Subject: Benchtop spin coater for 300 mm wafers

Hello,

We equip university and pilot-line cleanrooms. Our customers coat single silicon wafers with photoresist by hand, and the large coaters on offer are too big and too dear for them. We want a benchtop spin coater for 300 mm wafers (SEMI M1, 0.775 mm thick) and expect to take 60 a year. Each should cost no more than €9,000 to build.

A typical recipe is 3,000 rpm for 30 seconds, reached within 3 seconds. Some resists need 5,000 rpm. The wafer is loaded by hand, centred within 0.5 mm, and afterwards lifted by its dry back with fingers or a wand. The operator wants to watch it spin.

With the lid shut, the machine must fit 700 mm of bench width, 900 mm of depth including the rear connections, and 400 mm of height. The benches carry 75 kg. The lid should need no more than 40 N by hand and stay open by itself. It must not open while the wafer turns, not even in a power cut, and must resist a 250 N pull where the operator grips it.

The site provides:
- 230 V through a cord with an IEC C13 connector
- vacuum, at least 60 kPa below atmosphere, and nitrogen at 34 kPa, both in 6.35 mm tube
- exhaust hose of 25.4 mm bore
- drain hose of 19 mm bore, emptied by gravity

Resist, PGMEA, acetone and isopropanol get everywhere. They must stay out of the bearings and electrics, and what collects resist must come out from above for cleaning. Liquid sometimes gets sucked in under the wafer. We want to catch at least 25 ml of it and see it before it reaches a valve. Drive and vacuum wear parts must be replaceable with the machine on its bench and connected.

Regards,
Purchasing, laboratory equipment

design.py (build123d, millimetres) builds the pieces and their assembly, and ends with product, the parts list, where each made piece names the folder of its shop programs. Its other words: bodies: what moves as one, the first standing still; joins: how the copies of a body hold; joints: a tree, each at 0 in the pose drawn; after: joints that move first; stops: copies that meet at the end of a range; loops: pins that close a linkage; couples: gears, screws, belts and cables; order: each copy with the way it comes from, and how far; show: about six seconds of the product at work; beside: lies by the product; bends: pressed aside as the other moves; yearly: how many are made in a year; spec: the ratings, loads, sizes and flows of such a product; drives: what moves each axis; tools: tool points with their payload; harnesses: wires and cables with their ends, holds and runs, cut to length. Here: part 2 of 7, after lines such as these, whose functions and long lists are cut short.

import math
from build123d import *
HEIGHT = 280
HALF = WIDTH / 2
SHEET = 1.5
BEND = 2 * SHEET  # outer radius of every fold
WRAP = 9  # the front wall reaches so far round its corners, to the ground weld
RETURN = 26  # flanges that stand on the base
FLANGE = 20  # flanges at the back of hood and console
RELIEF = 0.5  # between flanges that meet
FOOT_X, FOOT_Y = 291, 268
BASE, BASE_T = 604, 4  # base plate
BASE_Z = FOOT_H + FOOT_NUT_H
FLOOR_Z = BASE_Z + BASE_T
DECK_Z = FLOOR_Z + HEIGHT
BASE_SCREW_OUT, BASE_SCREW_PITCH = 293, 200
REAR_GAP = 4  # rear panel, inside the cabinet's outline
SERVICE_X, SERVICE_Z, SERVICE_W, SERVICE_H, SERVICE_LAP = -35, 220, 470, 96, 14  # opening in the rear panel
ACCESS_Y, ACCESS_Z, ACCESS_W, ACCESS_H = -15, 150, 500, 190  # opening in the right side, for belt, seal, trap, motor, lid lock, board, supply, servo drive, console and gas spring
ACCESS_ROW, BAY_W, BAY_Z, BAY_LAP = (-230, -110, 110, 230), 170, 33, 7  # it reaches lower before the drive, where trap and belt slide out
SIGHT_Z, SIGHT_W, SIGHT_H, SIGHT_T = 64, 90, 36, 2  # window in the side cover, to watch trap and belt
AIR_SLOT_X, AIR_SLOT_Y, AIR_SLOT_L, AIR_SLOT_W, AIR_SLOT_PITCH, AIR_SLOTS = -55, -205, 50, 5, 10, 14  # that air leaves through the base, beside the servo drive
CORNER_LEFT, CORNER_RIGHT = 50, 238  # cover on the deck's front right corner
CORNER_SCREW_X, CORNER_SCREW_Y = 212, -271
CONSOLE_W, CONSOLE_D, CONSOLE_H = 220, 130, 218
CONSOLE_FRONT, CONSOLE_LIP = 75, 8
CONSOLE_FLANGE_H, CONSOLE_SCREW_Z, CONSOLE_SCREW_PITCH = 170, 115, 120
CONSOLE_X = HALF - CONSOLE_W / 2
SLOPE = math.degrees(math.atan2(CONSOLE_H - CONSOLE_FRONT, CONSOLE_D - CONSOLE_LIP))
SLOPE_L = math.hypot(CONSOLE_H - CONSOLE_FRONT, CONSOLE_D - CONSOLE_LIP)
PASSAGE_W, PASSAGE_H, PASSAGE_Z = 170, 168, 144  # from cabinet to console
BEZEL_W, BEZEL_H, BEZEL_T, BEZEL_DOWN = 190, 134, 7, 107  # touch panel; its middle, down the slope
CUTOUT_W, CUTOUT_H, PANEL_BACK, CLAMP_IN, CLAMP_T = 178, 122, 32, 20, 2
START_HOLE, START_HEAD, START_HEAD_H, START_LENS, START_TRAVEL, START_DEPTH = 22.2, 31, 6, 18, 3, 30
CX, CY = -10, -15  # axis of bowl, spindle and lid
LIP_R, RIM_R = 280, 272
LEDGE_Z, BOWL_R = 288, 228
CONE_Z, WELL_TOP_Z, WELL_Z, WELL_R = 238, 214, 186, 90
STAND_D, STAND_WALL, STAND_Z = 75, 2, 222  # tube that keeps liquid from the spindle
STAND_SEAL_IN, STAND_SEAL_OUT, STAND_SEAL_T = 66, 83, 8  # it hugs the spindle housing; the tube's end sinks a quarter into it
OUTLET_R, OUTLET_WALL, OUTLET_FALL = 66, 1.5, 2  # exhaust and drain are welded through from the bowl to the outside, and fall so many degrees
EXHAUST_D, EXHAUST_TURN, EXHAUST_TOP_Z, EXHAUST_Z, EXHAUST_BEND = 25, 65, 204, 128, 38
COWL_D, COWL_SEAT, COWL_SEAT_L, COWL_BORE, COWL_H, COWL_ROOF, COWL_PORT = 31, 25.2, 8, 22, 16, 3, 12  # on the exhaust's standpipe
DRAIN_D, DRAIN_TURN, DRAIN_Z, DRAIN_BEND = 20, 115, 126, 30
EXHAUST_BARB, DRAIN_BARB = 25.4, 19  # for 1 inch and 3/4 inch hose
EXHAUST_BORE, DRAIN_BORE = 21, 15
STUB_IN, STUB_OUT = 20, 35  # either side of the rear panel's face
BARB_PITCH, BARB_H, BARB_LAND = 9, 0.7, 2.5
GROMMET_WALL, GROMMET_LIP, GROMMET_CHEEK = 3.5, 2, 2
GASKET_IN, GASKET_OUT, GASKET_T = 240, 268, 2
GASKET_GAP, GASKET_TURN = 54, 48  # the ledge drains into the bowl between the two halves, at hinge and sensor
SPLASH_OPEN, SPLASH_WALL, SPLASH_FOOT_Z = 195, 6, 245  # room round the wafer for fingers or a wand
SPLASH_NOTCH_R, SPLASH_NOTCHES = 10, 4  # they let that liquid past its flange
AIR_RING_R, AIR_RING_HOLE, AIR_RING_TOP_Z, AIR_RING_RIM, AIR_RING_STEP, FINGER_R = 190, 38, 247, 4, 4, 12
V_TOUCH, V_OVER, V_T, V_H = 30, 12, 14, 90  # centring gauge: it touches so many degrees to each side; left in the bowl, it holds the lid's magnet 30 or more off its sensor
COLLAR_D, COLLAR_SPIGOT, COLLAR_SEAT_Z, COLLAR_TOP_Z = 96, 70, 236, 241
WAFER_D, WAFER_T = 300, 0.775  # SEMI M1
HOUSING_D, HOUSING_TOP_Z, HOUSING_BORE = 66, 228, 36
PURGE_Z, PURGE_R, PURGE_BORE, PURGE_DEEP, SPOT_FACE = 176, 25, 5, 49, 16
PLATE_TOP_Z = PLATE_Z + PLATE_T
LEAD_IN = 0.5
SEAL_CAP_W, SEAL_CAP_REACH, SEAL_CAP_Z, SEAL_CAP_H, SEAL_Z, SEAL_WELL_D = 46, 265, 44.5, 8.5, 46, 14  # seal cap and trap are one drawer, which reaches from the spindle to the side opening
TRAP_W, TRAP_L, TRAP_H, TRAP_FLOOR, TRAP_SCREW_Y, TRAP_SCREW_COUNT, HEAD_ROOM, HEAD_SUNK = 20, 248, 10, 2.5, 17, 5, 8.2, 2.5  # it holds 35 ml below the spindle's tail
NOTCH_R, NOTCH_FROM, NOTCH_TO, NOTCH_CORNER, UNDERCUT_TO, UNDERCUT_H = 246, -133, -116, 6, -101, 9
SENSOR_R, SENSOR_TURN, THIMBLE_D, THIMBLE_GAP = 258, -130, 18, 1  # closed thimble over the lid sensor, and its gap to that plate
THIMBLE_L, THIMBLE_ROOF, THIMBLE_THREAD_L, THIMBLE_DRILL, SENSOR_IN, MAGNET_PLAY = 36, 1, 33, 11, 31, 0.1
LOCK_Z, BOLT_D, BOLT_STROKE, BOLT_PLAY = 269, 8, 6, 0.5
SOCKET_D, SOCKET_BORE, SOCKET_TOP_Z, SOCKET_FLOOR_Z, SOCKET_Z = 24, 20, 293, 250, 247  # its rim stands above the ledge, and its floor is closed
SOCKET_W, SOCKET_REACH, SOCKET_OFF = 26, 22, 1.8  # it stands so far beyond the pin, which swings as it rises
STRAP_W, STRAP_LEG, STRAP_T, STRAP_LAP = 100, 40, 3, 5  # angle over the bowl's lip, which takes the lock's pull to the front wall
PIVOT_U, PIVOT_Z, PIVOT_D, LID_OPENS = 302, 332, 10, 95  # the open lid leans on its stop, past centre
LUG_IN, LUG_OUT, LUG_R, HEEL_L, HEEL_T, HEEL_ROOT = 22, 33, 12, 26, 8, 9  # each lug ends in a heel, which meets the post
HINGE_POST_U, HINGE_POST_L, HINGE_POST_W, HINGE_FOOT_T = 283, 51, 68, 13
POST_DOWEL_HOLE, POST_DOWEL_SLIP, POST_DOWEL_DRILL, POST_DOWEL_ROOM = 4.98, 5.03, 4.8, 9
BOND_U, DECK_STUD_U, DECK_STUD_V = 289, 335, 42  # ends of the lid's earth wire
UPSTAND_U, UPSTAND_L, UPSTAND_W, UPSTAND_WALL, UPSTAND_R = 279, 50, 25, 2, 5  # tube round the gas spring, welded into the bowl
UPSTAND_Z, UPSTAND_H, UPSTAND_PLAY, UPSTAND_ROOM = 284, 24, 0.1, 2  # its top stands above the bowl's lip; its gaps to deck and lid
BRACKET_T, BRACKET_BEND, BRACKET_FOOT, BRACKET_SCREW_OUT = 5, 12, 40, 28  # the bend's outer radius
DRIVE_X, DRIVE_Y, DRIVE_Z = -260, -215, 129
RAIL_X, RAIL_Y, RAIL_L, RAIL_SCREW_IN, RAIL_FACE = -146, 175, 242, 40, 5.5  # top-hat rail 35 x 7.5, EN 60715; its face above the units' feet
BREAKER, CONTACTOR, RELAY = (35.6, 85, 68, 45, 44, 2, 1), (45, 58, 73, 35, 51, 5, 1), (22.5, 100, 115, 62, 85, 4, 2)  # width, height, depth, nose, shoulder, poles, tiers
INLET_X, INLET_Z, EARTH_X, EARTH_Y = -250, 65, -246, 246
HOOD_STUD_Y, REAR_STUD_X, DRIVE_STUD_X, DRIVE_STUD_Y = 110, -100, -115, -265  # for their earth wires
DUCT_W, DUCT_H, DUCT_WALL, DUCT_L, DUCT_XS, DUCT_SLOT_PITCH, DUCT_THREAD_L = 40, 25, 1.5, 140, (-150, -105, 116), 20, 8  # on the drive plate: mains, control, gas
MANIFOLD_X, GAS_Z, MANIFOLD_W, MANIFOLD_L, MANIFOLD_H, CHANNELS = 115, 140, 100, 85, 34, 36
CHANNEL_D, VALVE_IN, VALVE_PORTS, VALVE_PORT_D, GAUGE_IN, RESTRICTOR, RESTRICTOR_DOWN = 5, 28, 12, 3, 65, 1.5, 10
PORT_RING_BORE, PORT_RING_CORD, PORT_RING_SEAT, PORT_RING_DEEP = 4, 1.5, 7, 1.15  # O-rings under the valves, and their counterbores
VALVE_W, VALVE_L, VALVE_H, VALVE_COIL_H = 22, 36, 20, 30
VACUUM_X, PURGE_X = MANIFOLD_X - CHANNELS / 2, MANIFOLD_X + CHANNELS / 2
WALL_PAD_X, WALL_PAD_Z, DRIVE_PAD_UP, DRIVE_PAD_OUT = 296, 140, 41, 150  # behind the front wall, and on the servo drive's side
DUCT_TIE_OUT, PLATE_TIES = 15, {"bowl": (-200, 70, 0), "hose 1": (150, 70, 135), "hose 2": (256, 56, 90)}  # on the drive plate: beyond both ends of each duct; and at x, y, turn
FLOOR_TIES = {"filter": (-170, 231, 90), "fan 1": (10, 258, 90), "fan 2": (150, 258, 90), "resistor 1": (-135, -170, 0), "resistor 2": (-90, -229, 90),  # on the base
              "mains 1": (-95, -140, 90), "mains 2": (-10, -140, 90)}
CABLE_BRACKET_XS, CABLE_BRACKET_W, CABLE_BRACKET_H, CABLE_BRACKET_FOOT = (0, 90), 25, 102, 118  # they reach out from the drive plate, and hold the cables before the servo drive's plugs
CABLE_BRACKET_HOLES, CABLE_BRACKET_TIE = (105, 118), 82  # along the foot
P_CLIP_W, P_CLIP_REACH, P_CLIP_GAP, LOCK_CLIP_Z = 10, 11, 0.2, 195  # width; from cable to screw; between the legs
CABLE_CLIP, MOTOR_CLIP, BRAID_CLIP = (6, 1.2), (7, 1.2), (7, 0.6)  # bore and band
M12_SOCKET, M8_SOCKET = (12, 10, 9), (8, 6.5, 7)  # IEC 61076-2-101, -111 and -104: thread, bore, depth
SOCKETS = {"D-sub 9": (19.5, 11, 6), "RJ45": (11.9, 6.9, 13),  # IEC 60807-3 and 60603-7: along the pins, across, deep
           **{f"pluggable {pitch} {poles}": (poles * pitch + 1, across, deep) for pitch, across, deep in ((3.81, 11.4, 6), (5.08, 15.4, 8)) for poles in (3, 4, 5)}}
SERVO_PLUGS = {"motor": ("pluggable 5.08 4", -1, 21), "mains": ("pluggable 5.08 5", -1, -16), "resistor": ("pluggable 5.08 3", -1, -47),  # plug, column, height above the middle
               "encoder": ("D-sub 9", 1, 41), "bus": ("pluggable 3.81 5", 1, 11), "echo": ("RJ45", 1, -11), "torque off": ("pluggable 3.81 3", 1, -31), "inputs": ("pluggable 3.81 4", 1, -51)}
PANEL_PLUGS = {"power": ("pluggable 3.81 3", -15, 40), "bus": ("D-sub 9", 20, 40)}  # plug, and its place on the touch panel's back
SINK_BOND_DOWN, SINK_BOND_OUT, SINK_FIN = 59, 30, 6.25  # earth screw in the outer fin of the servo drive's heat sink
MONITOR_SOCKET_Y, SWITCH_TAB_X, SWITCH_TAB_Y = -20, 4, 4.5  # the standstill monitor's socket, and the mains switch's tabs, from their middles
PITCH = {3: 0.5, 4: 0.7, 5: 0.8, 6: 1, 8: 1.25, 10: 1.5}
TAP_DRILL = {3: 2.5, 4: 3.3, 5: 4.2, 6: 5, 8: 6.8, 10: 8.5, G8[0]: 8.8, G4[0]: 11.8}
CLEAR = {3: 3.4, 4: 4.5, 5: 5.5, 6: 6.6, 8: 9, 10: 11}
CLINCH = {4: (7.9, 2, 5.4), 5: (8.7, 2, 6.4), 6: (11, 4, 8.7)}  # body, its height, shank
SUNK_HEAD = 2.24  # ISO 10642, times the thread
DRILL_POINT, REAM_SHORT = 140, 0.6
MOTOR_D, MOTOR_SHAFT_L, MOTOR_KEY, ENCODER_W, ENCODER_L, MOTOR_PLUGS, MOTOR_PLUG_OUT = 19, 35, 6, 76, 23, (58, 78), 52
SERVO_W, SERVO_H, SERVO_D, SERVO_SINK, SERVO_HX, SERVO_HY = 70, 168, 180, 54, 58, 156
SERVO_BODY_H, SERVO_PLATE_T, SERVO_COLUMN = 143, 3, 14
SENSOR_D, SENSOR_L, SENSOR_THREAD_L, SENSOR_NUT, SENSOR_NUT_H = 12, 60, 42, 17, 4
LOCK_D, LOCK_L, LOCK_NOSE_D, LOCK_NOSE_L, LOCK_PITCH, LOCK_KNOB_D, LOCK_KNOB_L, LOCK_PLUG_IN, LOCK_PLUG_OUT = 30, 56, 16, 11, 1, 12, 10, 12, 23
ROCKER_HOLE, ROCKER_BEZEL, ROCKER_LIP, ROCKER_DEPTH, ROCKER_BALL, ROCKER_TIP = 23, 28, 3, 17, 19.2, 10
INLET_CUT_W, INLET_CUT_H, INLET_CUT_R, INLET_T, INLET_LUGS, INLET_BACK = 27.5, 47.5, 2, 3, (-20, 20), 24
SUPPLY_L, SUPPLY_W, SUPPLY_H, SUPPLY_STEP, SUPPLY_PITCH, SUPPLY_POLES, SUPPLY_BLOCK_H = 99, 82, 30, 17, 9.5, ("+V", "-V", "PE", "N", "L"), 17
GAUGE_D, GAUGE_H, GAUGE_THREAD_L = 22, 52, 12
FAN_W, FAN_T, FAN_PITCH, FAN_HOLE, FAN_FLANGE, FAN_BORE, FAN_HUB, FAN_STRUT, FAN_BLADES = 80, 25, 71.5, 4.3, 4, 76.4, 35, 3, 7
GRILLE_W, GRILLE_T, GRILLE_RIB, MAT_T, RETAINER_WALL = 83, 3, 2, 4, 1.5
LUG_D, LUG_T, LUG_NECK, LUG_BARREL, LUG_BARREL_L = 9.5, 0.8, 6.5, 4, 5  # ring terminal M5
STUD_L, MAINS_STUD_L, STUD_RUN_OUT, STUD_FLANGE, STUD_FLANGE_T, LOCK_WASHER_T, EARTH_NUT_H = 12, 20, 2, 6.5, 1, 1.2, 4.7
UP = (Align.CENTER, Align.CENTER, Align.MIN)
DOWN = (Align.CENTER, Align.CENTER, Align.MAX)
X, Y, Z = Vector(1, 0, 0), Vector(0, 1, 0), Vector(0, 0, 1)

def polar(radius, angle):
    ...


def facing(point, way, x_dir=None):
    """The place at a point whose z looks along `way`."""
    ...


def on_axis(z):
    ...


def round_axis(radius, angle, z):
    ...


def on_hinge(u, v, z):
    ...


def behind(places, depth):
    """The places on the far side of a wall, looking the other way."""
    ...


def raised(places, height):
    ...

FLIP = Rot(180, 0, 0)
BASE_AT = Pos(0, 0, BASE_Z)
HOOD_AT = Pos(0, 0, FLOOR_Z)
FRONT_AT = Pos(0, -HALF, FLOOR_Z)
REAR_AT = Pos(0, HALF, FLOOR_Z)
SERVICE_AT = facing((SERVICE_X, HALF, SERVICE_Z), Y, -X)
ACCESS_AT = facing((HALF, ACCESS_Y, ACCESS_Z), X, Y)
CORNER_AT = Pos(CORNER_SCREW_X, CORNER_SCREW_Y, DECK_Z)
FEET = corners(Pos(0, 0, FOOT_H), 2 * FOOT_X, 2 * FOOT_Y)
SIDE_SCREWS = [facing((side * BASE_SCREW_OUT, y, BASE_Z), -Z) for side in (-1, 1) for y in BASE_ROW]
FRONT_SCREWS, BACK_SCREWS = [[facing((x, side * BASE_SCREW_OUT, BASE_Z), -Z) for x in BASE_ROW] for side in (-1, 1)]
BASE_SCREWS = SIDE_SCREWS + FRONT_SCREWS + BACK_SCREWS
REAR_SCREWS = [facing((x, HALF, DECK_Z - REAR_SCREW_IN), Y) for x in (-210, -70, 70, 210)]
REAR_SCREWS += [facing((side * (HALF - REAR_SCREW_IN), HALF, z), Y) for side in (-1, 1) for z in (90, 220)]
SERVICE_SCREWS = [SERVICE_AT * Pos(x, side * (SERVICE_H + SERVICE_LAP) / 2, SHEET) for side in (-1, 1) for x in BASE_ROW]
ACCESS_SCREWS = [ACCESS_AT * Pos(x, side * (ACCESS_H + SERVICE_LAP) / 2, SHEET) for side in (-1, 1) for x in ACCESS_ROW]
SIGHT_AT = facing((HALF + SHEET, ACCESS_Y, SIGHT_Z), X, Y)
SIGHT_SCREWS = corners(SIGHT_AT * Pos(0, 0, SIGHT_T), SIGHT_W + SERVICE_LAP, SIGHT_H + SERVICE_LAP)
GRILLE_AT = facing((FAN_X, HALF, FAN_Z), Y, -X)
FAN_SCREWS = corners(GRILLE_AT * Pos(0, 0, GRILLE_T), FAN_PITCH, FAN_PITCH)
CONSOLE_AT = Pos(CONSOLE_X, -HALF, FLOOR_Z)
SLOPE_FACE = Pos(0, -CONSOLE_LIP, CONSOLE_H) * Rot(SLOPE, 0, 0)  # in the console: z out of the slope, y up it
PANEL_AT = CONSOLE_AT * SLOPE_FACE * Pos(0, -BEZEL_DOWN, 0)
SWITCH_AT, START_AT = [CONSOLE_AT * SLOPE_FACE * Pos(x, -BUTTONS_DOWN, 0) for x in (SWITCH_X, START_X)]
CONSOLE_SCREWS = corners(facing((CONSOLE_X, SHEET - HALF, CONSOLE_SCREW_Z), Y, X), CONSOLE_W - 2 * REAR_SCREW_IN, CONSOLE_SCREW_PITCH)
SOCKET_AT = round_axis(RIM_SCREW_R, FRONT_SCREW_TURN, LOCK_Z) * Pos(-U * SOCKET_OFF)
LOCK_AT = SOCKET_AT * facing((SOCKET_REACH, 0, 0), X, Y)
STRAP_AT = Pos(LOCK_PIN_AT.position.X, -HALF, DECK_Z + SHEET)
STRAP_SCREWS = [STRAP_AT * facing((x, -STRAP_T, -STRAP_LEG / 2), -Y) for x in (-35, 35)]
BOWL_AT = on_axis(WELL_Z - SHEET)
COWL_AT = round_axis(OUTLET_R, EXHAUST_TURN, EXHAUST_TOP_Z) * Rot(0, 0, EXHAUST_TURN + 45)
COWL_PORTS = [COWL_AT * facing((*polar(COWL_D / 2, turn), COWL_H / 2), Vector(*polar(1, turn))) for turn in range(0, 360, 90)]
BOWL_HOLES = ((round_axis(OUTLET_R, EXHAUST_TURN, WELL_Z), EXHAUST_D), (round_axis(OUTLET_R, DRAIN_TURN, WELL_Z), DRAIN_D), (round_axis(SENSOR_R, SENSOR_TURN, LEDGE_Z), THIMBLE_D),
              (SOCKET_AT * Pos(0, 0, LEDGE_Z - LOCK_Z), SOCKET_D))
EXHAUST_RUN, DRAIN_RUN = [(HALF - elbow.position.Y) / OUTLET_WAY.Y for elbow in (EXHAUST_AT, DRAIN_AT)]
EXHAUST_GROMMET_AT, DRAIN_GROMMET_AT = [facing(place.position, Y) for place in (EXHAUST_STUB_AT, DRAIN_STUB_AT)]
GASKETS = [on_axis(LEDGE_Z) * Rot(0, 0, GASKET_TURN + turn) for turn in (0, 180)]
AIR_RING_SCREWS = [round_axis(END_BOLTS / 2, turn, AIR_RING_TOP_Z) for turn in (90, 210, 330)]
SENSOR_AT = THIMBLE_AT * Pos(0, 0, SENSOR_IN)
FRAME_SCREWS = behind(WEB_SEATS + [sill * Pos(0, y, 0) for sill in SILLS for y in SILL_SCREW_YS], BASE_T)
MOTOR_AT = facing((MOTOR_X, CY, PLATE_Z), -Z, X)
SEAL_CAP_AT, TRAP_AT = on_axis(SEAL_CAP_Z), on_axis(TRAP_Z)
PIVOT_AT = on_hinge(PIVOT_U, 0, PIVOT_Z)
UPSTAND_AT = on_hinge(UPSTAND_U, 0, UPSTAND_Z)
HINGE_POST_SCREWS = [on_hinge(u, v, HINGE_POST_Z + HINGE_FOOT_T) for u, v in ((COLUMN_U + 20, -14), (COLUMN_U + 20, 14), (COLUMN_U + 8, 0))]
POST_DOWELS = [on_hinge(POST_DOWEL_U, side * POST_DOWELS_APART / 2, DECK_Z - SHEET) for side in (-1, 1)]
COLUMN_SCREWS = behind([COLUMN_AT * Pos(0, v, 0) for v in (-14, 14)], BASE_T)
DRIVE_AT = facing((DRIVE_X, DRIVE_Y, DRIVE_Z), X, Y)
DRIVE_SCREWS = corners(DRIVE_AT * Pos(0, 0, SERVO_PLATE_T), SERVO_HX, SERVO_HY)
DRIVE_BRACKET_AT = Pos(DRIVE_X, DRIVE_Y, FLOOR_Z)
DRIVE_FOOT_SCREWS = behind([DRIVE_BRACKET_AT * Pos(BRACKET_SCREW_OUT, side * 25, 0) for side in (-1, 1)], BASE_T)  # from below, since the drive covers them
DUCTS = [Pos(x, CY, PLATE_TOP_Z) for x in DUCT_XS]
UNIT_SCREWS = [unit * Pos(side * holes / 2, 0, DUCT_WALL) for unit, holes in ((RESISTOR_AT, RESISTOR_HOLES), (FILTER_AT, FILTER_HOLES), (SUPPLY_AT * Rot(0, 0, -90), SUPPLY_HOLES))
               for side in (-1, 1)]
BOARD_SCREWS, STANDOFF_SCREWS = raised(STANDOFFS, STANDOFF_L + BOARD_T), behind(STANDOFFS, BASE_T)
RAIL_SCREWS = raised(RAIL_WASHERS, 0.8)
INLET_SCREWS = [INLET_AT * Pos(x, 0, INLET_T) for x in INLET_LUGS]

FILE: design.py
EARTH_AT, DRIVE_STUD = Pos(EARTH_X, EARTH_Y, BASE_Z), Pos(DRIVE_STUD_X, DRIVE_STUD_Y, BASE_Z)
DECK_STUD = on_hinge(DECK_STUD_U, DECK_STUD_V, DECK_Z - SHEET)
BOND_AT = PIVOT_AT * facing((BOND_U - PIVOT_U, LUG_OUT, 0), Y, X)
HOOD_STUD, REAR_STUD = Pos(-BASE_SCREW_OUT, HOOD_STUD_Y, FLOOR_Z), Pos(REAR_STUD_X, BASE_SCREW_OUT, FLOOR_Z)
BOWL_STUD = round_axis(OUTLET_R, 180, WELL_Z - SHEET) * FLIP
SINK_BOND_AT = DRIVE_AT * facing((-SERVO_W / 2, -SINK_BOND_DOWN, SINK_BOND_OUT), -X, Z)
LUGS = [EARTH_AT * Pos(0, 0, BASE_T) * Rot(0, 0, 90), EARTH_AT * Pos(0, 0, BASE_T + LUG_T + LOCK_WASHER_T + EARTH_NUT_H) * Rot(0, 0, -110),  # the supply's earth has a nut of its own
        HOOD_STUD * Pos(0, 0, SHEET) * Rot(0, 0, 90), REAR_STUD * Pos(0, 0, SHEET) * Rot(0, 0, -90),
        BOWL_STUD * Pos(0, 0, STUD_FLANGE_T) * Rot(0, 0, -120), DRIVE_STUD * Pos(0, 0, BASE_T) * Rot(0, 0, 180), DECK_STUD * Pos(0, 0, SHEET) * Rot(0, 0, 135), BOND_AT, SINK_BOND_AT]
EARTH_WASHERS = raised(LUGS, LUG_T)
EARTH_NUTS, BOND_SCREWS = raised(EARTH_WASHERS[:-2], LOCK_WASHER_T), raised(EARTH_WASHERS[-2:], LOCK_WASHER_T)

# sockets: z is the way the plug comes out, and its pins lie along x
SERVO_SOCKETS = {name: DRIVE_AT * facing((column * SERVO_COLUMN, y, SERVO_D), Z, -Y) for name, (_, column, y) in SERVO_PLUGS.items()}
PANEL_SOCKETS = {name: PANEL_AT * Pos(x, y, -PANEL_BACK) * FLIP for name, (_, x, y) in PANEL_PLUGS.items()}
MOTOR_SOCKETS = [MOTOR_AT * facing((0, MOTOR_PLUG_OUT + M12_SOCKET[2], -z), Y, X) for z in MOTOR_PLUGS]  # power, encoder
LOCK_PLUG_AT = LOCK_AT * facing((0, -LOCK_PLUG_OUT, LOCK_L - LOCK_PLUG_IN), -Y, X)
SENSOR_PLUG_AT = facing(SENSOR_AT.position - Z * SENSOR_L, -Z, Y)
VALVE_SOCKET, GAUGE_SOCKET, MONITOR_SOCKET = Pos(0, 0, VALVE_H + VALVE_COIL_H + M8_SOCKET[2]), Pos(0, 0, GAUGE_H), Pos(0, MONITOR_SOCKET_Y, RAIL_FACE + RELAY[2])  # in their units
SUPPLY_BLOCK = Pos((SUPPLY_L - SUPPLY_STEP) / 2, 3 + (len(SUPPLY_POLES) * SUPPLY_PITCH - SUPPLY_W) / 2, 0)  # in the power supply
SUPPLY_SCREWS = {name: SUPPLY_BLOCK * Pos(0, (k - 2) * SUPPLY_PITCH, SUPPLY_BLOCK_H) for k, name in enumerate(SUPPLY_POLES)}

# tie mounts and clips: the wires pass along y
FLOOR_MOUNTS = {name: Pos(x, y, FLOOR_Z) * Rot(0, 0, -turn) for name, (x, y, turn) in FLOOR_TIES.items()}
PLATE_MOUNTS = {f"{name} {side}": duct * Pos(0, way * (DUCT_L / 2 + DUCT_TIE_OUT), 0) for name, duct in zip(("mains", "control", "gas"), DUCTS) for side, way in (("front", -1), ("rear", 1))}
PLATE_MOUNTS |= {name: Pos(x, y, PLATE_TOP_Z) * Rot(0, 0, -turn) for name, (x, y, turn) in PLATE_TIES.items()}
CABLE_BRACKETS = [Pos(x, DRIVE_Y + BRACKET_T / 2, PLATE_TOP_Z) * Rot(0, 0, 90) for x in CABLE_BRACKET_XS]
CABLE_BRACKET_SCREWS = [bracket * Pos(x, 0, BRACKET_T) for bracket in CABLE_BRACKETS for x in CABLE_BRACKET_HOLES]
ARM_MOUNTS = {f"arm {k}": bracket * Pos(CABLE_BRACKET_TIE, 0, BRACKET_T) for k, bracket in enumerate(CABLE_BRACKETS, 1)}
MANIFOLD_MOUNT = facing((MANIFOLD_X, HALF - SHEET - MANIFOLD_L, GAS_Z), -Y, X)
TIE_MOUNTS = FLOOR_MOUNTS | PLATE_MOUNTS | ARM_MOUNTS | {"manifold": MANIFOLD_MOUNT}
TIE_PADS = [facing((WALL_PAD_X, SHEET - HALF, WALL_PAD_Z), Y, -X), DRIVE_AT * facing((SERVO_W / 2, DRIVE_PAD_UP, DRIVE_PAD_OUT), X, Z)]
ENCODER_CLIPS = [bracket * facing((0, 0, SERVO_SOCKETS["encoder"].position.Z - PLATE_TOP_Z), X, Z) for bracket in CABLE_BRACKETS]
BUS_CLIP_AT, LOCK_CLIP_AT = [CABLE_BRACKETS[0] * facing((0, 0, z - PLATE_TOP_Z), X, Z) for z in (SERVO_SOCKETS["bus"].position.Z, LOCK_CLIP_Z)]
BRAID_CLIP_AT, MOTOR_CLIP_AT = [bracket * facing((-BRACKET_T, 0, SERVO_SOCKETS["motor"].position.Z - PLATE_TOP_Z), -X, Z) for bracket in CABLE_BRACKETS]  # on the side away from the signals
CABLE_CLIPS = [BUS_CLIP_AT, *ENCODER_CLIPS, LOCK_CLIP_AT]
CLIP_SCREWS = [place * Pos(P_CLIP_REACH, 0, 2 * band + P_CLIP_GAP) for places, (_, band) in ((CABLE_CLIPS, CABLE_CLIP), ([BRAID_CLIP_AT], BRAID_CLIP), ([MOTOR_CLIP_AT], MOTOR_CLIP)) for place in places]
CABLE_BRACKET_THREADS = [ARM_MOUNTS["arm 1"], *[place * Pos(P_CLIP_REACH, 0, 0) for place in (BUS_CLIP_AT, ENCODER_CLIPS[0], LOCK_CLIP_AT, BRAID_CLIP_AT)]]

# gas
MANIFOLD_AT = Pos(MANIFOLD_X, HALF - SHEET, GAS_Z)
LINES = [Pos(x, HALF - SHEET, GAS_Z) for x in (VACUUM_X, PURGE_X)]
VALVES = [line * Pos(0, -VALVE_IN, MANIFOLD_H / 2) for line in LINES]
VALVE_SCREWS = [valve * Pos(side * (VALVE_W / 2 - 3.5), side * (VALVE_L / 2 - 3.5), VALVE_H) for valve in VALVES for side in (-1, 1)]
VALVE_INLETS, VALVE_OUTLETS = [[valve * Pos(0, side * VALVE_PORTS / 2, 0) for valve in VALVES] for side in (1, -1)]
PORT_RINGS = raised(VALVE_INLETS + VALVE_OUTLETS, -PORT_RING_DEEP / 2)
GAUGES = [line * Pos(0, -GAUGE_IN, MANIFOLD_H / 2) for line in LINES]
MANIFOLD_SCREWS = [MANIFOLD_AT * facing((side * (MANIFOLD_W / 2 - 10), SHEET, 0), Y) for side in (-1, 1)]
INLET_FITTINGS = [line * facing((0, 0, 0), Y) for line in LINES]
OUTLET_FITTINGS = [line * facing((0, -MANIFOLD_L, 0), -Y) for line in LINES]
SEAL_FITTING = SEAL_CAP_AT * Pos(TRAP_L, 0, SEAL_CAP_H)  # in the trap's roof, at its far end
PURGE_FITTING = facing((CX + HOUSING_D / 2 - 1, CY, PURGE_Z), X, Y)
FITTINGS = INLET_FITTINGS + OUTLET_FITTINGS + [PURGE_FITTING]

BASE_THREADS = ((8, FEET), (4, UNIT_SCREWS + RAIL_SCREWS + list(FLOOR_MOUNTS.values())))
BASE_NUTS = behind(BASE_SCREWS, BASE_T + SHEET)
PANEL_NUTS = behind(REAR_SCREWS + SERVICE_SCREWS + CONSOLE_SCREWS, 2 * SHEET)


# ================================================================ features that many pieces share
def outline(points, plane=Plane.XY):
    """A closed outline through the points; a third number rounds that corner."""
    with BuildSketch(plane) as sketch:
        Polygon(*[point[:2] for point in points], align=None)
        for x, y, radius in [point for point in points if len(point) == 3]:
            fillet(sketch.vertices().sort_by_distance((x, y, 0))[0], radius)
    return sketch.sketch


def section(points, base=0):
    """Half the section of a round piece, as radius and height; the height `base` is the piece's origin."""
    return outline([(r, z - base, *corner) for r, z, *corner in points], Plane.XZ)

def ring(inner, outer):
    with BuildSketch() as sketch:
        Circle(outer / 2)
        Circle(inner / 2, mode=Mode.SUBTRACT)
    return sketch.sketch


def notch(radius, start, end):
    """What a cutter takes from a rim, outside `radius` and between two angles."""
    with BuildSketch() as sketch:
        Polygon((0, 0), polar(2 * radius, start), polar(2 * radius, end), align=None)
        Circle(radius, mode=Mode.SUBTRACT)
        fillet(sketch.vertices().sort_by_distance((0, 0, 0))[:2], NOTCH_CORNER)
    return sketch.sketch


def strut_slot(gap=0):
    """The way of the gas spring's upstand through bowl, deck and lid, about the bowl's axis."""
    with BuildSketch() as slot:
        with Locations(on_axis(UPSTAND_Z).inverse() * UPSTAND_AT):
            RectangleRounded(UPSTAND_L + 2 * gap, UPSTAND_W + 2 * gap, UPSTAND_R + gap)
    return slot.sketch


def cut_at(piece_at, places, profile, below=0):
    """Cuts a round hole of that half section under each place, out of the piece in hand, which stands at piece_at."""
    with BuildPart() as hole:
        revolve(section(profile), axis=Axis.Z)
    with Locations(*[piece_at.inverse() * place * Pos(0, 0, -below) for place in places]):
        add(hole.part, mode=Mode.SUBTRACT)


def point_of(drill):
    return drill / 2 / math.tan(math.radians(DRILL_POINT / 2))


def holes(piece_at, places, d, depth, below=0):
    """Through holes and counterbores."""
    cut_at(piece_at, places, [(0, 0), (d / 2, 0), (d / 2, -depth), (0, -depth)], below)


def drilled(piece_at, places, d, depth, below=0):
    """Blind holes, with the drill's point."""
    cut_at(piece_at, places, [(0, 0), (d / 2, 0), (d / 2, -depth), (0, -depth - point_of(d))], below)


def tapped(piece_at, places, d, depth, below=0, deeper=None):
    """Blind threads, drilled three pitches deeper than they are tapped."""
    drill, floor = TAP_DRILL[d], depth + (deeper or 3 * PITCH[d])
    cut_at(piece_at, places, [(0, 0), (d / 2, 0), (d / 2, -depth), (drill / 2, -depth), (drill / 2, -floor), (0, -floor - point_of(drill))], below)


def reamed(piece_at, places, d, drill, depth, below=0):
    """Blind holes for dowels, drilled a little deeper than they are reamed."""
    floor = depth + REAM_SHORT
    cut_at(piece_at, places, [(0, 0), (d / 2, 0), (d / 2, -depth), (drill / 2, -depth), (drill / 2, -floor), (0, -floor - point_of(drill))], below)


def countersunk(piece_at, places, d, depth):
    head, hole = SUNK_HEAD * d / 2, CLEAR[d] / 2
    cut_at(piece_at, places, [(0, 0), (head, 0), (hole, hole - head), (hole, -depth), (0, -depth)])


def fold(start, end, outward, length, angle=90, mitres=(0, 0), grow=0, t=SHEET, radius=BEND):
    """A bend of that outer radius and the flat behind it, folded inward from an edge on the sheet's outer face.

    Seen from outside, the sheet lies left of the way from start to end. The flat is `grow` wider than the bend at each end."""
    start, end = Vector(start), Vector(end)
    along, width = (end - start).normalized(), (end - start).length
    axis, turned = Axis(start - outward * radius, along), outward.rotate(Axis((0, 0, 0), along), angle)
    with BuildPart() as flange:
        with BuildSketch(Plane(start, x_dir=along, z_dir=along.cross(outward))):
            Rectangle(width, t, align=(Align.MIN, Align.MAX))
        revolve(axis=axis, revolution_arc=angle)
        if length:
            flat = Plane(axis.position + along * width + turned * radius, x_dir=-along, z_dir=turned)
            extrude(outline([(-grow, 0), (width + grow, 0), (width + grow - mitres[0], length), (mitres[1] - grow, length)], flat), amount=-t)
    return flange.part


def socket(across, top, depth):
    """Cuts a hexagon socket down from the height `top`."""
    with BuildSketch(Plane.XY.offset(top)) as hexagon:
        RegularPolygon(across / 2, 6, major_radius=False)
    extrude(hexagon.sketch, amount=-depth, mode=Mode.SUBTRACT)


def plug_socket(piece_at, place, plug):
    """Cuts the socket for that plug under the place."""
    length, width, depth = SOCKETS[plug]
    with Locations(piece_at.inverse() * place):
        Box(length, width, depth, align=DOWN, mode=Mode.SUBTRACT)
        if plug.startswith("D-sub"):
            Box(length - 3, width - 3, depth, align=DOWN)  # the insert that holds its contacts


def round_socket(piece_at, place, size):
    """Adds a round socket, whose mouth is at the place."""
    d, bore, depth = size
    with Locations(piece_at.inverse() * place):
        Cylinder(d / 2, depth + 1, align=DOWN)
        Cylinder(bore / 2, depth, align=DOWN, mode=Mode.SUBTRACT)
        with Locations((0, 0, -1)), PolarLocations(bore / 4, 4, 45):
            Cylinder(0.5, depth, align=DOWN)


# ================================================================ cabinet and console
def make_base_plate():
    with BuildPart() as plate:
        with BuildSketch():
            RectangleRounded(BASE, BASE, 6)
            with Locations((AIR_SLOT_X, AIR_SLOT_Y)):
                with GridLocations(1, AIR_SLOT_PITCH, 1, AIR_SLOTS):
                    SlotOverall(AIR_SLOT_L, AIR_SLOT_W, mode=Mode.SUBTRACT)
        extrude(amount=BASE_T)
        holes(BASE_AT, BASE_SCREWS + DRIVE_FOOT_SCREWS, CLEAR[5], BASE_T)
        holes(BASE_AT, FRAME_SCREWS, CLEAR[6], BASE_T)
        holes(BASE_AT, COLUMN_SCREWS, CLEAR[8], BASE_T)
        holes(BASE_AT, STANDOFF_SCREWS, CLEAR[3], BASE_T)
        holes(BASE_AT, [EARTH_AT, DRIVE_STUD], 5, BASE_T, below=-BASE_T)
        for thread, places in BASE_THREADS:
            holes(BASE_AT, [Pos(place.position.X, place.position.Y, FLOOR_Z) for place in places], thread, BASE_T)  # tapped through
    return plate.part


def make_hood():
    """Deck and both sides from one blank."""
    flat, front, back, flange = HALF - BEND, WRAP - HALF, HALF - SHEET - BEND, FLANGE - BEND
    with BuildPart() as hood:
        with BuildSketch(Plane.XY.offset(HEIGHT)):
            Polygon((-flat, front), (flat, front), (flat, back), (-flat, back), align=None)
            with Locations((CX, CY)):
                Circle(RIM_R + SHEET + BEND, mode=Mode.SUBTRACT)
                add(strut_slot(UPSTAND_PLAY), mode=Mode.SUBTRACT)
        extrude(amount=-SHEET)
        add(fold((flat - RELIEF, back, HEIGHT), (RELIEF - flat, back, HEIGHT), Z, flange, mitres=(flange, flange)))
        with BuildPart(mode=Mode.PRIVATE) as side:
            add(fold((flat, front, HEIGHT), (flat, back, HEIGHT), Z, HEIGHT - 2 * BEND))
            add(fold((HALF, front, BEND), (HALF, back, BEND), X, RETURN - BEND))
            add(fold((HALF, back, BEND + RELIEF), (HALF, back, HEIGHT - BEND - RELIEF), X, flange, mitres=(0, flange)))
            with BuildSketch():  # notches for the feet's studs
                with Locations((FOOT_X - 10, -FOOT_Y), (FOOT_X - 10, FOOT_Y)):
                    SlotCenterToCenter(20, 12)
            extrude(amount=SHEET, mode=Mode.SUBTRACT)
        add(side.part)
        mirror(side.part, Plane.YZ)
        with BuildSketch(Plane(HOOD_AT.inverse() * ACCESS_AT)):
            half = [(BAY_W / 2, BAY_Z - ACCESS_Z, 8), (BAY_W / 2, -ACCESS_H / 2, 8), (ACCESS_W / 2, -ACCESS_H / 2, 8), (ACCESS_W / 2, ACCESS_H / 2, 8)]
            add(outline(half + [(-x, y, radius) for x, y, radius in half[::-1]]))
        extrude(amount=-SHEET, mode=Mode.SUBTRACT)
        holes(HOOD_AT, SIDE_SCREWS, CLINCH[5][2], SHEET, below=BASE_T)
        holes(HOOD_AT, REAR_SCREWS + ACCESS_SCREWS, CLINCH[4][2], SHEET, below=SHEET)
        holes(HOOD_AT, [CORNER_AT], CLINCH[6][2], SHEET)
        holes(HOOD_AT, HINGE_POST_SCREWS, CLEAR[6], 2 * HINGE_FOOT_T)
        holes(HOOD_AT, [HOOD_STUD, DECK_STUD], 5, SHEET, below=-SHEET)
        holes(HOOD_AT, POST_DOWELS, POST_DOWEL_SLIP, SHEET, below=-SHEET)
    return hood.part


def make_front_wall():
    flat, top, wrap, tongue = HALF - BEND, HEIGHT - BEND, WRAP - BEND, HALF - RETURN - 1
    with BuildPart() as wall:
        with BuildSketch(Plane.XZ):
            Polygon((-flat, BEND), (flat, BEND), (flat, top), (-flat, top), align=None)
            with Locations((CONSOLE_X, PASSAGE_Z - FLOOR_Z)):
                RectangleRounded(PASSAGE_W, PASSAGE_H, 8, mode=Mode.SUBTRACT)
        extrude(amount=-SHEET)
        rim = [(-flat, 0, BEND), (flat, 0, BEND), (flat, 0, top), (-flat, 0, top)]
        for start, end in zip(rim, rim[1:] + rim[:1]):
            add(fold(start, end, -Y, wrap, grow=SHEET - 0.1))  # the corners are welded and ground
        extrude(outline([(-tongue, WRAP), (tongue, WRAP), (tongue, RETURN, 3), (-tongue, RETURN, 3)]), amount=SHEET)
        holes(FRONT_AT, FRONT_SCREWS, CLINCH[5][2], SHEET, below=BASE_T)
        holes(FRONT_AT, CONSOLE_SCREWS, CLEAR[4], SHEET)
        holes(FRONT_AT, STRAP_SCREWS, CLINCH[5][2], SHEET, below=STRAP_T)
    return wall.part


def make_rear_panel():
    side, top, tongue = HALF - REAR_GAP, HEIGHT - REAR_GAP, HALF - RETURN - 1
    with BuildPart() as panel:
        with BuildSketch(Plane.XZ):
            add(outline([(-side, BEND + 1, 2), (-tongue, BEND + 1), (-tongue, BEND), (tongue, BEND), (tongue, BEND + 1), (side, BEND + 1, 2), (side, top, 2), (-side, top, 2)]))
            with Locations((SERVICE_X, SERVICE_Z - FLOOR_Z)):
                RectangleRounded(SERVICE_W, SERVICE_H, 8, mode=Mode.SUBTRACT)
            with Locations((INLET_X, INLET_Z - FLOOR_Z)):
                RectangleRounded(INLET_CUT_W, INLET_CUT_H, INLET_CUT_R, mode=Mode.SUBTRACT)  # IEC 60320 C14
        extrude(amount=SHEET)
        add(fold((tongue, 0, BEND), (-tongue, 0, BEND), Y, RETURN - BEND))
        holes(REAR_AT, BACK_SCREWS, CLINCH[5][2], SHEET, below=BASE_T)
        holes(REAR_AT, REAR_SCREWS, CLEAR[4], SHEET)
        holes(REAR_AT, SERVICE_SCREWS, CLINCH[4][2], SHEET, below=SHEET)
        holes(REAR_AT, [GRILLE_AT], FAN_BORE, SHEET)
        holes(REAR_AT, FAN_SCREWS, CLEAR[4], SHEET, below=GRILLE_T)
        holes(REAR_AT, [REAR_STUD], 5, SHEET, below=-SHEET)
        holes(REAR_AT, INLET_SCREWS, CLEAR[3], SHEET, below=INLET_T)
        holes(REAR_AT, MANIFOLD_SCREWS, CLEAR[5], SHEET)
        holes(REAR_AT, INLET_FITTINGS, 18, SHEET, below=-SHEET)
        holes(REAR_AT, [EXHAUST_GROMMET_AT], EXHAUST_BARB + 2 * GROMMET_WALL, SHEET)
        holes(REAR_AT, [DRAIN_GROMMET_AT], DRAIN_BARB + 2 * GROMMET_WALL, SHEET)
    return panel.part


def make_service_cover():
    with BuildPart() as cover:
        with BuildSketch():
            RectangleRounded(SERVICE_W + 2 * SERVICE_LAP, SERVICE_H + 2 * SERVICE_LAP, 6)
        extrude(amount=SHEET)
        holes(SERVICE_AT, SERVICE_SCREWS, CLEAR[4], SHEET)
    return cover.part


def make_side_cover():
    top = ACCESS_H / 2 + SERVICE_LAP
    with BuildPart() as cover:
        with BuildSketch():
            with Locations((0, top)):
                RectangleRounded(ACCESS_W + 2 * SERVICE_LAP, ACCESS_Z + top - BAY_Z + BAY_LAP, 6, align=(Align.CENTER, Align.MAX))
            with Locations((0, SIGHT_Z - ACCESS_Z)):
                RectangleRounded(SIGHT_W, SIGHT_H, 8, mode=Mode.SUBTRACT)
        extrude(amount=SHEET)
        holes(ACCESS_AT, ACCESS_SCREWS, CLEAR[4], SHEET)
        holes(ACCESS_AT, SIGHT_SCREWS, CLINCH[4][2], SHEET, below=SIGHT_T)
    return cover.part


def make_trap_window():
    with BuildPart() as pane:
        with BuildSketch():
            RectangleRounded(SIGHT_W + 2 * SERVICE_LAP, SIGHT_H + 2 * SERVICE_LAP, 6)
        extrude(amount=SIGHT_T)
        holes(SIGHT_AT, SIGHT_SCREWS, CLEAR[4], SIGHT_T)
    return pane.part


def make_corner_cover():
    with BuildPart() as cover:
        with BuildSketch():
            with Locations((-CORNER_SCREW_X, -CORNER_SCREW_Y)):
                add(outline([(CORNER_LEFT, WRAP - HALF), (CORNER_RIGHT, WRAP - HALF, 4), (CORNER_RIGHT, CY), (CORNER_LEFT, CY)]))
                with Locations((CX, CY)):
                    Circle(LIP_R + 1, mode=Mode.SUBTRACT)
            Circle(CLEAR[6] / 2, mode=Mode.SUBTRACT)
        extrude(amount=SHEET)
        fillet(cover.edges().filter_by(Axis.Z).sort_by(Axis.Y)[-1], 1.5)
    return cover.part


def make_console():
    """Slope, lip, front and both sides from one blank; the corners are welded and ground."""
    half, flat, slope = CONSOLE_W / 2, CONSOLE_W / 2 - BEND, Plane(SLOPE_FACE)
    top = BEND * math.tan(math.radians(SLOPE / 2))  # from the sharp corners to where the bends begin
    foot = BEND * math.tan(math.radians(45 - SLOPE / 2))
    run, rise = polar(1, SLOPE)
    rim = [slope.from_local_coords(point) for point in ((-flat, foot - SLOPE_L), (flat, foot - SLOPE_L), (flat, -top), (-flat, -top))]
    with BuildPart() as console:
        extrude(outline([(-flat, foot - SLOPE_L), (flat, foot - SLOPE_L), (flat, -top), (-flat, -top)], slope), amount=-SHEET)
        add(fold(rim[0], rim[1], slope.z_dir, CONSOLE_FRONT - foot, angle=90 - SLOPE, grow=SHEET - 0.1))
        add(fold(rim[2], rim[3], slope.z_dir, CONSOLE_LIP - top, angle=SLOPE, grow=SHEET - 0.1))
        with BuildPart(mode=Mode.PRIVATE) as side:
            add(fold(rim[1], rim[2], slope.z_dir, 0))
            extrude(outline([(-CONSOLE_D, 0), (-BEND, 0), (-BEND, CONSOLE_FLANGE_H + SHEET), (0, CONSOLE_FLANGE_H + SHEET), (0, CONSOLE_H), (BEND / rise - CONSOLE_LIP, CONSOLE_H),
                             (-CONSOLE_D, CONSOLE_FRONT - BEND / run)], Plane.YZ.offset(half)), amount=-SHEET)
            add(fold((half, -BEND, 0), (half, -BEND, CONSOLE_FLANGE_H), X, FLANGE - BEND))
        add(side.part)
        mirror(side.part, Plane.YZ)
        with BuildSketch(slope):
            with Locations((0, -BEZEL_DOWN)):
                RectangleRounded(CUTOUT_W, CUTOUT_H, 1)
        extrude(amount=-SHEET, mode=Mode.SUBTRACT)
        holes(CONSOLE_AT, [SWITCH_AT], ROCKER_HOLE, SHEET)
        holes(CONSOLE_AT, [START_AT], START_HOLE, SHEET)
        holes(CONSOLE_AT, CONSOLE_SCREWS, CLINCH[4][2], SHEET, below=SHEET)
    return console.part


def make_console_floor():
    with BuildPart() as floor:
        with BuildSketch():
            RectangleRounded(CONSOLE_W - 2 * SHEET, CONSOLE_D - 2 * SHEET, 2)
        extrude(amount=SHEET)
    return floor.part


def angle_bracket(width, height, foot):
    """An angle whose upright stands behind x = 0 and whose foot points to +x."""
    t, bend = BRACKET_T, BRACKET_BEND
    with BuildPart() as bracket:
        extrude(outline([(-width / 2, bend), (width / 2, bend), (width / 2, height, 4), (-width / 2, height, 4)], Plane.YZ), amount=-t)
        add(fold((-t, width / 2, bend), (-t, -width / 2, bend), -X, foot, t=t, radius=bend))
    return bracket.part


def make_drive_bracket():
    with BuildPart() as bracket:
        add(angle_bracket(SERVO_W + 10, DRIVE_Z + SERVO_H / 2 + 5 - FLOOR_Z, BRACKET_FOOT))
        holes(DRIVE_BRACKET_AT, DRIVE_FOOT_SCREWS, 5, BRACKET_T, below=BASE_T)  # tapped through
        holes(DRIVE_BRACKET_AT, DRIVE_SCREWS, 4, BRACKET_T, below=SERVO_PLATE_T)  # tapped through
    return bracket.part


def make_cable_bracket():
    with BuildPart() as bracket:
        add(angle_bracket(CABLE_BRACKET_W, CABLE_BRACKET_H, CABLE_BRACKET_FOOT))
        holes(CABLE_BRACKETS[0], CABLE_BRACKET_SCREWS[:2], CLEAR[4], BRACKET_T)
        holes(CABLE_BRACKETS[0], CABLE_BRACKET_THREADS, 4, BRACKET_T)  # tapped through
    return bracket.part


# ================================================================ bowl
def make_bowl():
    """Spun."""
    t, hollow, crest = SHEET, 4, BEND  # radii of the corners, on their inner sides
    drop = t * math.tan(math.pi / 4 - math.atan2(CONE_Z - WELL_TOP_Z, BOWL_R - WELL_R) / 2)
    inside = [(STAND_D / 2, WELL_Z), (WELL_R, WELL_Z, hollow), (WELL_R, WELL_TOP_Z, crest + t), (BOWL_R, CONE_Z, hollow), (BOWL_R, LEDGE_Z, crest + t),
              (RIM_R, LEDGE_Z, hollow), (RIM_R, DECK_Z + t, crest + t), (LIP_R, DECK_Z + t)]
    outside = [(LIP_R, DECK_Z), (RIM_R + t, DECK_Z, crest), (RIM_R + t, LEDGE_Z - t, hollow + t), (BOWL_R + t, LEDGE_Z - t, crest), (BOWL_R + t, CONE_Z - drop, hollow + t),
               (WELL_R + t, WELL_TOP_Z - drop, crest), (WELL_R + t, WELL_Z - t, hollow + t), (STAND_D / 2, WELL_Z - t)]
    with BuildPart() as bowl:
        revolve(section(inside + outside, WELL_Z - t), axis=Axis.Z)
        extrude(strut_slot(), amount=HEIGHT, mode=Mode.SUBTRACT)
        for place, d in BOWL_HOLES:
            holes(BOWL_AT, [place], d, t)
    return bowl.part


def make_bowl_strap():
    """It holds the bowl's lip down beside the lid lock, so that a pull at the grip spares the sealant. Its origin is in the angle's inner corner."""
    with BuildPart() as strap:
        extrude(outline([(-STRAP_T, STRAP_T, 2 * STRAP_T), (STRAP_LEG, STRAP_T), (STRAP_LEG, 0), (0, 0, STRAP_T), (0, -STRAP_LEG), (-STRAP_T, -STRAP_LEG)], Plane.YZ),
                amount=STRAP_W / 2, both=True)
        holes(STRAP_AT, [on_axis(DECK_Z + SHEET + STRAP_T)], 2 * (LIP_R - STRAP_LAP), STRAP_T)  # clear of the lid
        holes(STRAP_AT, STRAP_SCREWS, CLEAR[5], STRAP_T)
    return strap.part


def make_stand_tube():
    with BuildPart() as tube:
        extrude(ring(STAND_D - 2 * STAND_WALL, STAND_D), amount=STAND_Z - WELL_Z + SHEET)
    return tube.part


def make_stand_seal():
    """It shuts the bowl off from the cabinet, and leaves bowl and spindle free of each other."""
    with BuildPart() as seal:
        extrude(ring(STAND_SEAL_IN, STAND_SEAL_OUT), amount=STAND_SEAL_T)
    return seal.part


def make_strut_upstand():
    with BuildPart() as tube:
        with BuildSketch():
            RectangleRounded(UPSTAND_L, UPSTAND_W, UPSTAND_R)
            offset(amount=-UPSTAND_WALL, mode=Mode.SUBTRACT)
        extrude(amount=UPSTAND_H)
    return tube.part


def make_sensor_thimble():
    """Welded into the ledge; the sensor screws in from the dry side, and feels its magnet through the roof."""
    r, tapping, drill, roof = THIMBLE_D / 2, SENSOR_D / 2, THIMBLE_DRILL / 2, THIMBLE_L - THIMBLE_ROOF
    with BuildPart() as thimble:
        revolve(section([(tapping, 0), (r - LEAD_IN, 0), (r, LEAD_IN), (r, THIMBLE_L - LEAD_IN), (r - LEAD_IN, THIMBLE_L), (0, THIMBLE_L),
                         (0, roof), (drill, roof), (drill, THIMBLE_THREAD_L), (tapping, THIMBLE_THREAD_L)]), axis=Axis.Z)
    return thimble.part


def make_lock_socket():
    """Welded into the ledge; the lid's pin dips into it, and the lock screws in from the dry side. Its origin is on the bolt's axis."""
    with BuildPart() as block:
        with BuildSketch(Plane.XY.offset(SOCKET_Z - LOCK_Z)):
            with Locations((SOCKET_REACH, 0)):
                RectangleRounded(SOCKET_REACH + SOCKET_W / 2, SOCKET_W, 2, align=(Align.MAX, Align.CENTER))
        extrude(amount=LEDGE_Z - SHEET - SOCKET_Z)
        Cylinder(SOCKET_D / 2, SOCKET_TOP_Z - LOCK_Z, align=UP)
        holes(SOCKET_AT, [SOCKET_AT], SOCKET_BORE, SOCKET_TOP_Z - SOCKET_FLOOR_Z, below=LOCK_Z - SOCKET_TOP_Z)
        holes(SOCKET_AT, [LOCK_AT], LOCK_NOSE_D, SOCKET_REACH)  # tapped through
    return block.part


def elbow(d, rise, radius, run):
    """A tube that comes down z and leaves falling along y; its origin is where the two centre lines meet."""
    with BuildPart() as tube:
        with BuildLine(Plane.YZ):
            FilletPolyline((0, rise), (0, 0), polar(run, -OUTLET_FALL), radius=radius)
        with BuildSketch(Plane.XY.offset(rise)):
            add(ring(d - 2 * OUTLET_WALL, d))
        sweep()
    return tube.part


def make_exhaust_elbow():
    return elbow(EXHAUST_D, EXHAUST_TOP_Z - EXHAUST_Z, EXHAUST_BEND, EXHAUST_RUN - STUB_IN)  # it stands above the liquid in the well


def make_exhaust_cowl():
    """It sits loose on the standpipe; air enters from the side, and splashes and shards of a wafer stay out."""
    r, seat, bore, top = COWL_D / 2, COWL_SEAT / 2, COWL_BORE / 2, COWL_H + COWL_ROOF
    with BuildPart() as cowl:
        revolve(section([(0, COWL_H), (bore, COWL_H), (bore, 0), (seat, 0), (seat, LEAD_IN - COWL_SEAT_L), (seat + LEAD_IN, -COWL_SEAT_L), (r, -COWL_SEAT_L), (r, top - 1), (r - 1, top),
                         (0, top)]), axis=Axis.Z)
        holes(COWL_AT, COWL_PORTS, COWL_PORT, r)
    return cowl.part


def make_drain_elbow():
    return elbow(DRAIN_D, WELL_Z - DRAIN_Z, DRAIN_BEND, DRAIN_RUN - STUB_IN)  # flush with the well's floor


def stub(barb, bore):
    """A hose tail with two barbs, butt-welded to its tube; it passes the rear panel's face at z = 0."""
    r, first, second = barb / 2, STUB_OUT - BARB_PITCH, STUB_OUT - 2 * BARB_PITCH
    with BuildPart() as fitting:
        revolve(section([(bore / 2, -STUB_IN), (r, -STUB_IN), (r, second), (r + BARB_H, second), (r + BARB_H, second + 0.5), (r, first - BARB_LAND), (r, first), (r + BARB_H, first),
                         (r + BARB_H, first + 0.5), (r - BARB_H, STUB_OUT), (bore / 2, STUB_OUT)]), axis=Axis.Z)
    return fitting.part


def make_exhaust_stub():
    return stub(EXHAUST_BARB, EXHAUST_BORE)


def make_drain_stub():
    return stub(DRAIN_BARB, DRAIN_BORE)


def make_lid_gasket():
    """Half of a soft seat for the lid, and no seal: the exhaust draws air inward here, as at the vents."""
    with BuildPart() as gasket:
        with BuildSketch():
            add(ring(2 * GASKET_IN, 2 * GASKET_OUT))
            split(bisect_by=Plane.ZX.offset(GASKET_GAP / 2))
        extrude(amount=GASKET_T)
    return gasket.part

def make_lock_gasket():
    """The other half, notched round the lock's socket."""
    with BuildPart() as gasket:
        add(make_lid_gasket())
        centre = (GASKETS[1].inverse() * SOCKET_AT).position
        with BuildSketch():
            with Locations(Pos(centre.X, centre.Y) * Rot(0, 0, math.degrees(math.atan2(centre.Y, centre.X))) * Pos(SOCKET_D / 2, 0)):
                SlotCenterToCenter(SOCKET_D, SOCKET_D + 1)
        extrude(amount=GASKET_T, mode=Mode.SUBTRACT)
    return gasket.part


def make_splash_ring():
    """Its sloping underside throws what leaves the wafer down into the bowl."""
    outer, flange, top = BOWL_R - 1, GASKET_IN - 2.5, LEDGE_Z + 3
    with BuildPart() as splash:
        revolve(section([(SPLASH_OPEN, LEDGE_Z), (outer - SPLASH_WALL, LEDGE_Z - 20, 6), (outer - SPLASH_WALL, SPLASH_FOOT_Z), (outer, SPLASH_FOOT_Z, 1), (outer, LEDGE_Z),
                         (flange, LEDGE_Z), (flange, top, 1), (SPLASH_OPEN, top, 1)], LEDGE_Z), axis=Axis.Z)
        with PolarLocations(BOWL_R + SPLASH_NOTCH_R, SPLASH_NOTCHES):
            Cylinder(SPLASH_NOTCH_R, top - LEDGE_Z, align=UP, mode=Mode.SUBTRACT)
    return splash.part


def make_air_ring():
    """It spreads the exhaust's draught evenly round the bowl, and covers the well. Three screws hold it against the spinning wafer's suction.

    Its stepped bore fits one way only; the step on its top has the wafer's diameter, and locates the centring gauge."""
    at, bore, hole, step, rim = on_axis(COLLAR_SEAT_Z), COLLAR_SPIGOT / 2 + 0.1, AIR_RING_HOLE / 2, WAFER_D / 2, COLLAR_SEAT_Z + AIR_RING_RIM
    with BuildPart() as baffle:
        revolve(section([(hole, COLLAR_TOP_Z), (bore, COLLAR_TOP_Z), (bore, COLLAR_SEAT_Z + LEAD_IN), (bore + LEAD_IN, COLLAR_SEAT_Z), (AIR_RING_R, COLLAR_SEAT_Z), (AIR_RING_R, rim, 2),
                         (step, rim), (step, rim + AIR_RING_STEP), (COLLAR_D / 2, AIR_RING_TOP_Z), (hole, AIR_RING_TOP_Z)], COLLAR_SEAT_Z), axis=Axis.Z)
        with PolarLocations(AIR_RING_R, 2):  # for two fingers
            Cylinder(FINGER_R, AIR_RING_RIM, align=UP, mode=Mode.SUBTRACT)
        countersunk(at, AIR_RING_SCREWS, 4, AIR_RING_TOP_Z - COLLAR_TOP_Z)
    return baffle.part


def make_centring_gauge():
    """A vee, drawn about the wafer's axis. It is stood against the air ring's step, the wafer is slid into it, and once the vacuum is on it is lifted out."""
    radii, tangent = (WAFER_D / 2, WAFER_D / 2 + V_T), Vector(*polar(V_OVER, V_TOUCH + 90))
    inner, outer = [Vector(*polar(r, V_TOUCH)) + tangent for r in radii]
    crotch, back = [r / math.cos(math.radians(V_TOUCH)) for r in radii]
    with BuildPart() as gauge:
        extrude(outline([(crotch, 0, 12), (inner.X, -inner.Y, 2), (outer.X, -outer.Y, 2), (back, 0, 12 + V_T), (outer.X, outer.Y, 2), (inner.X, inner.Y, 2)]), amount=V_H)
    return gauge.part
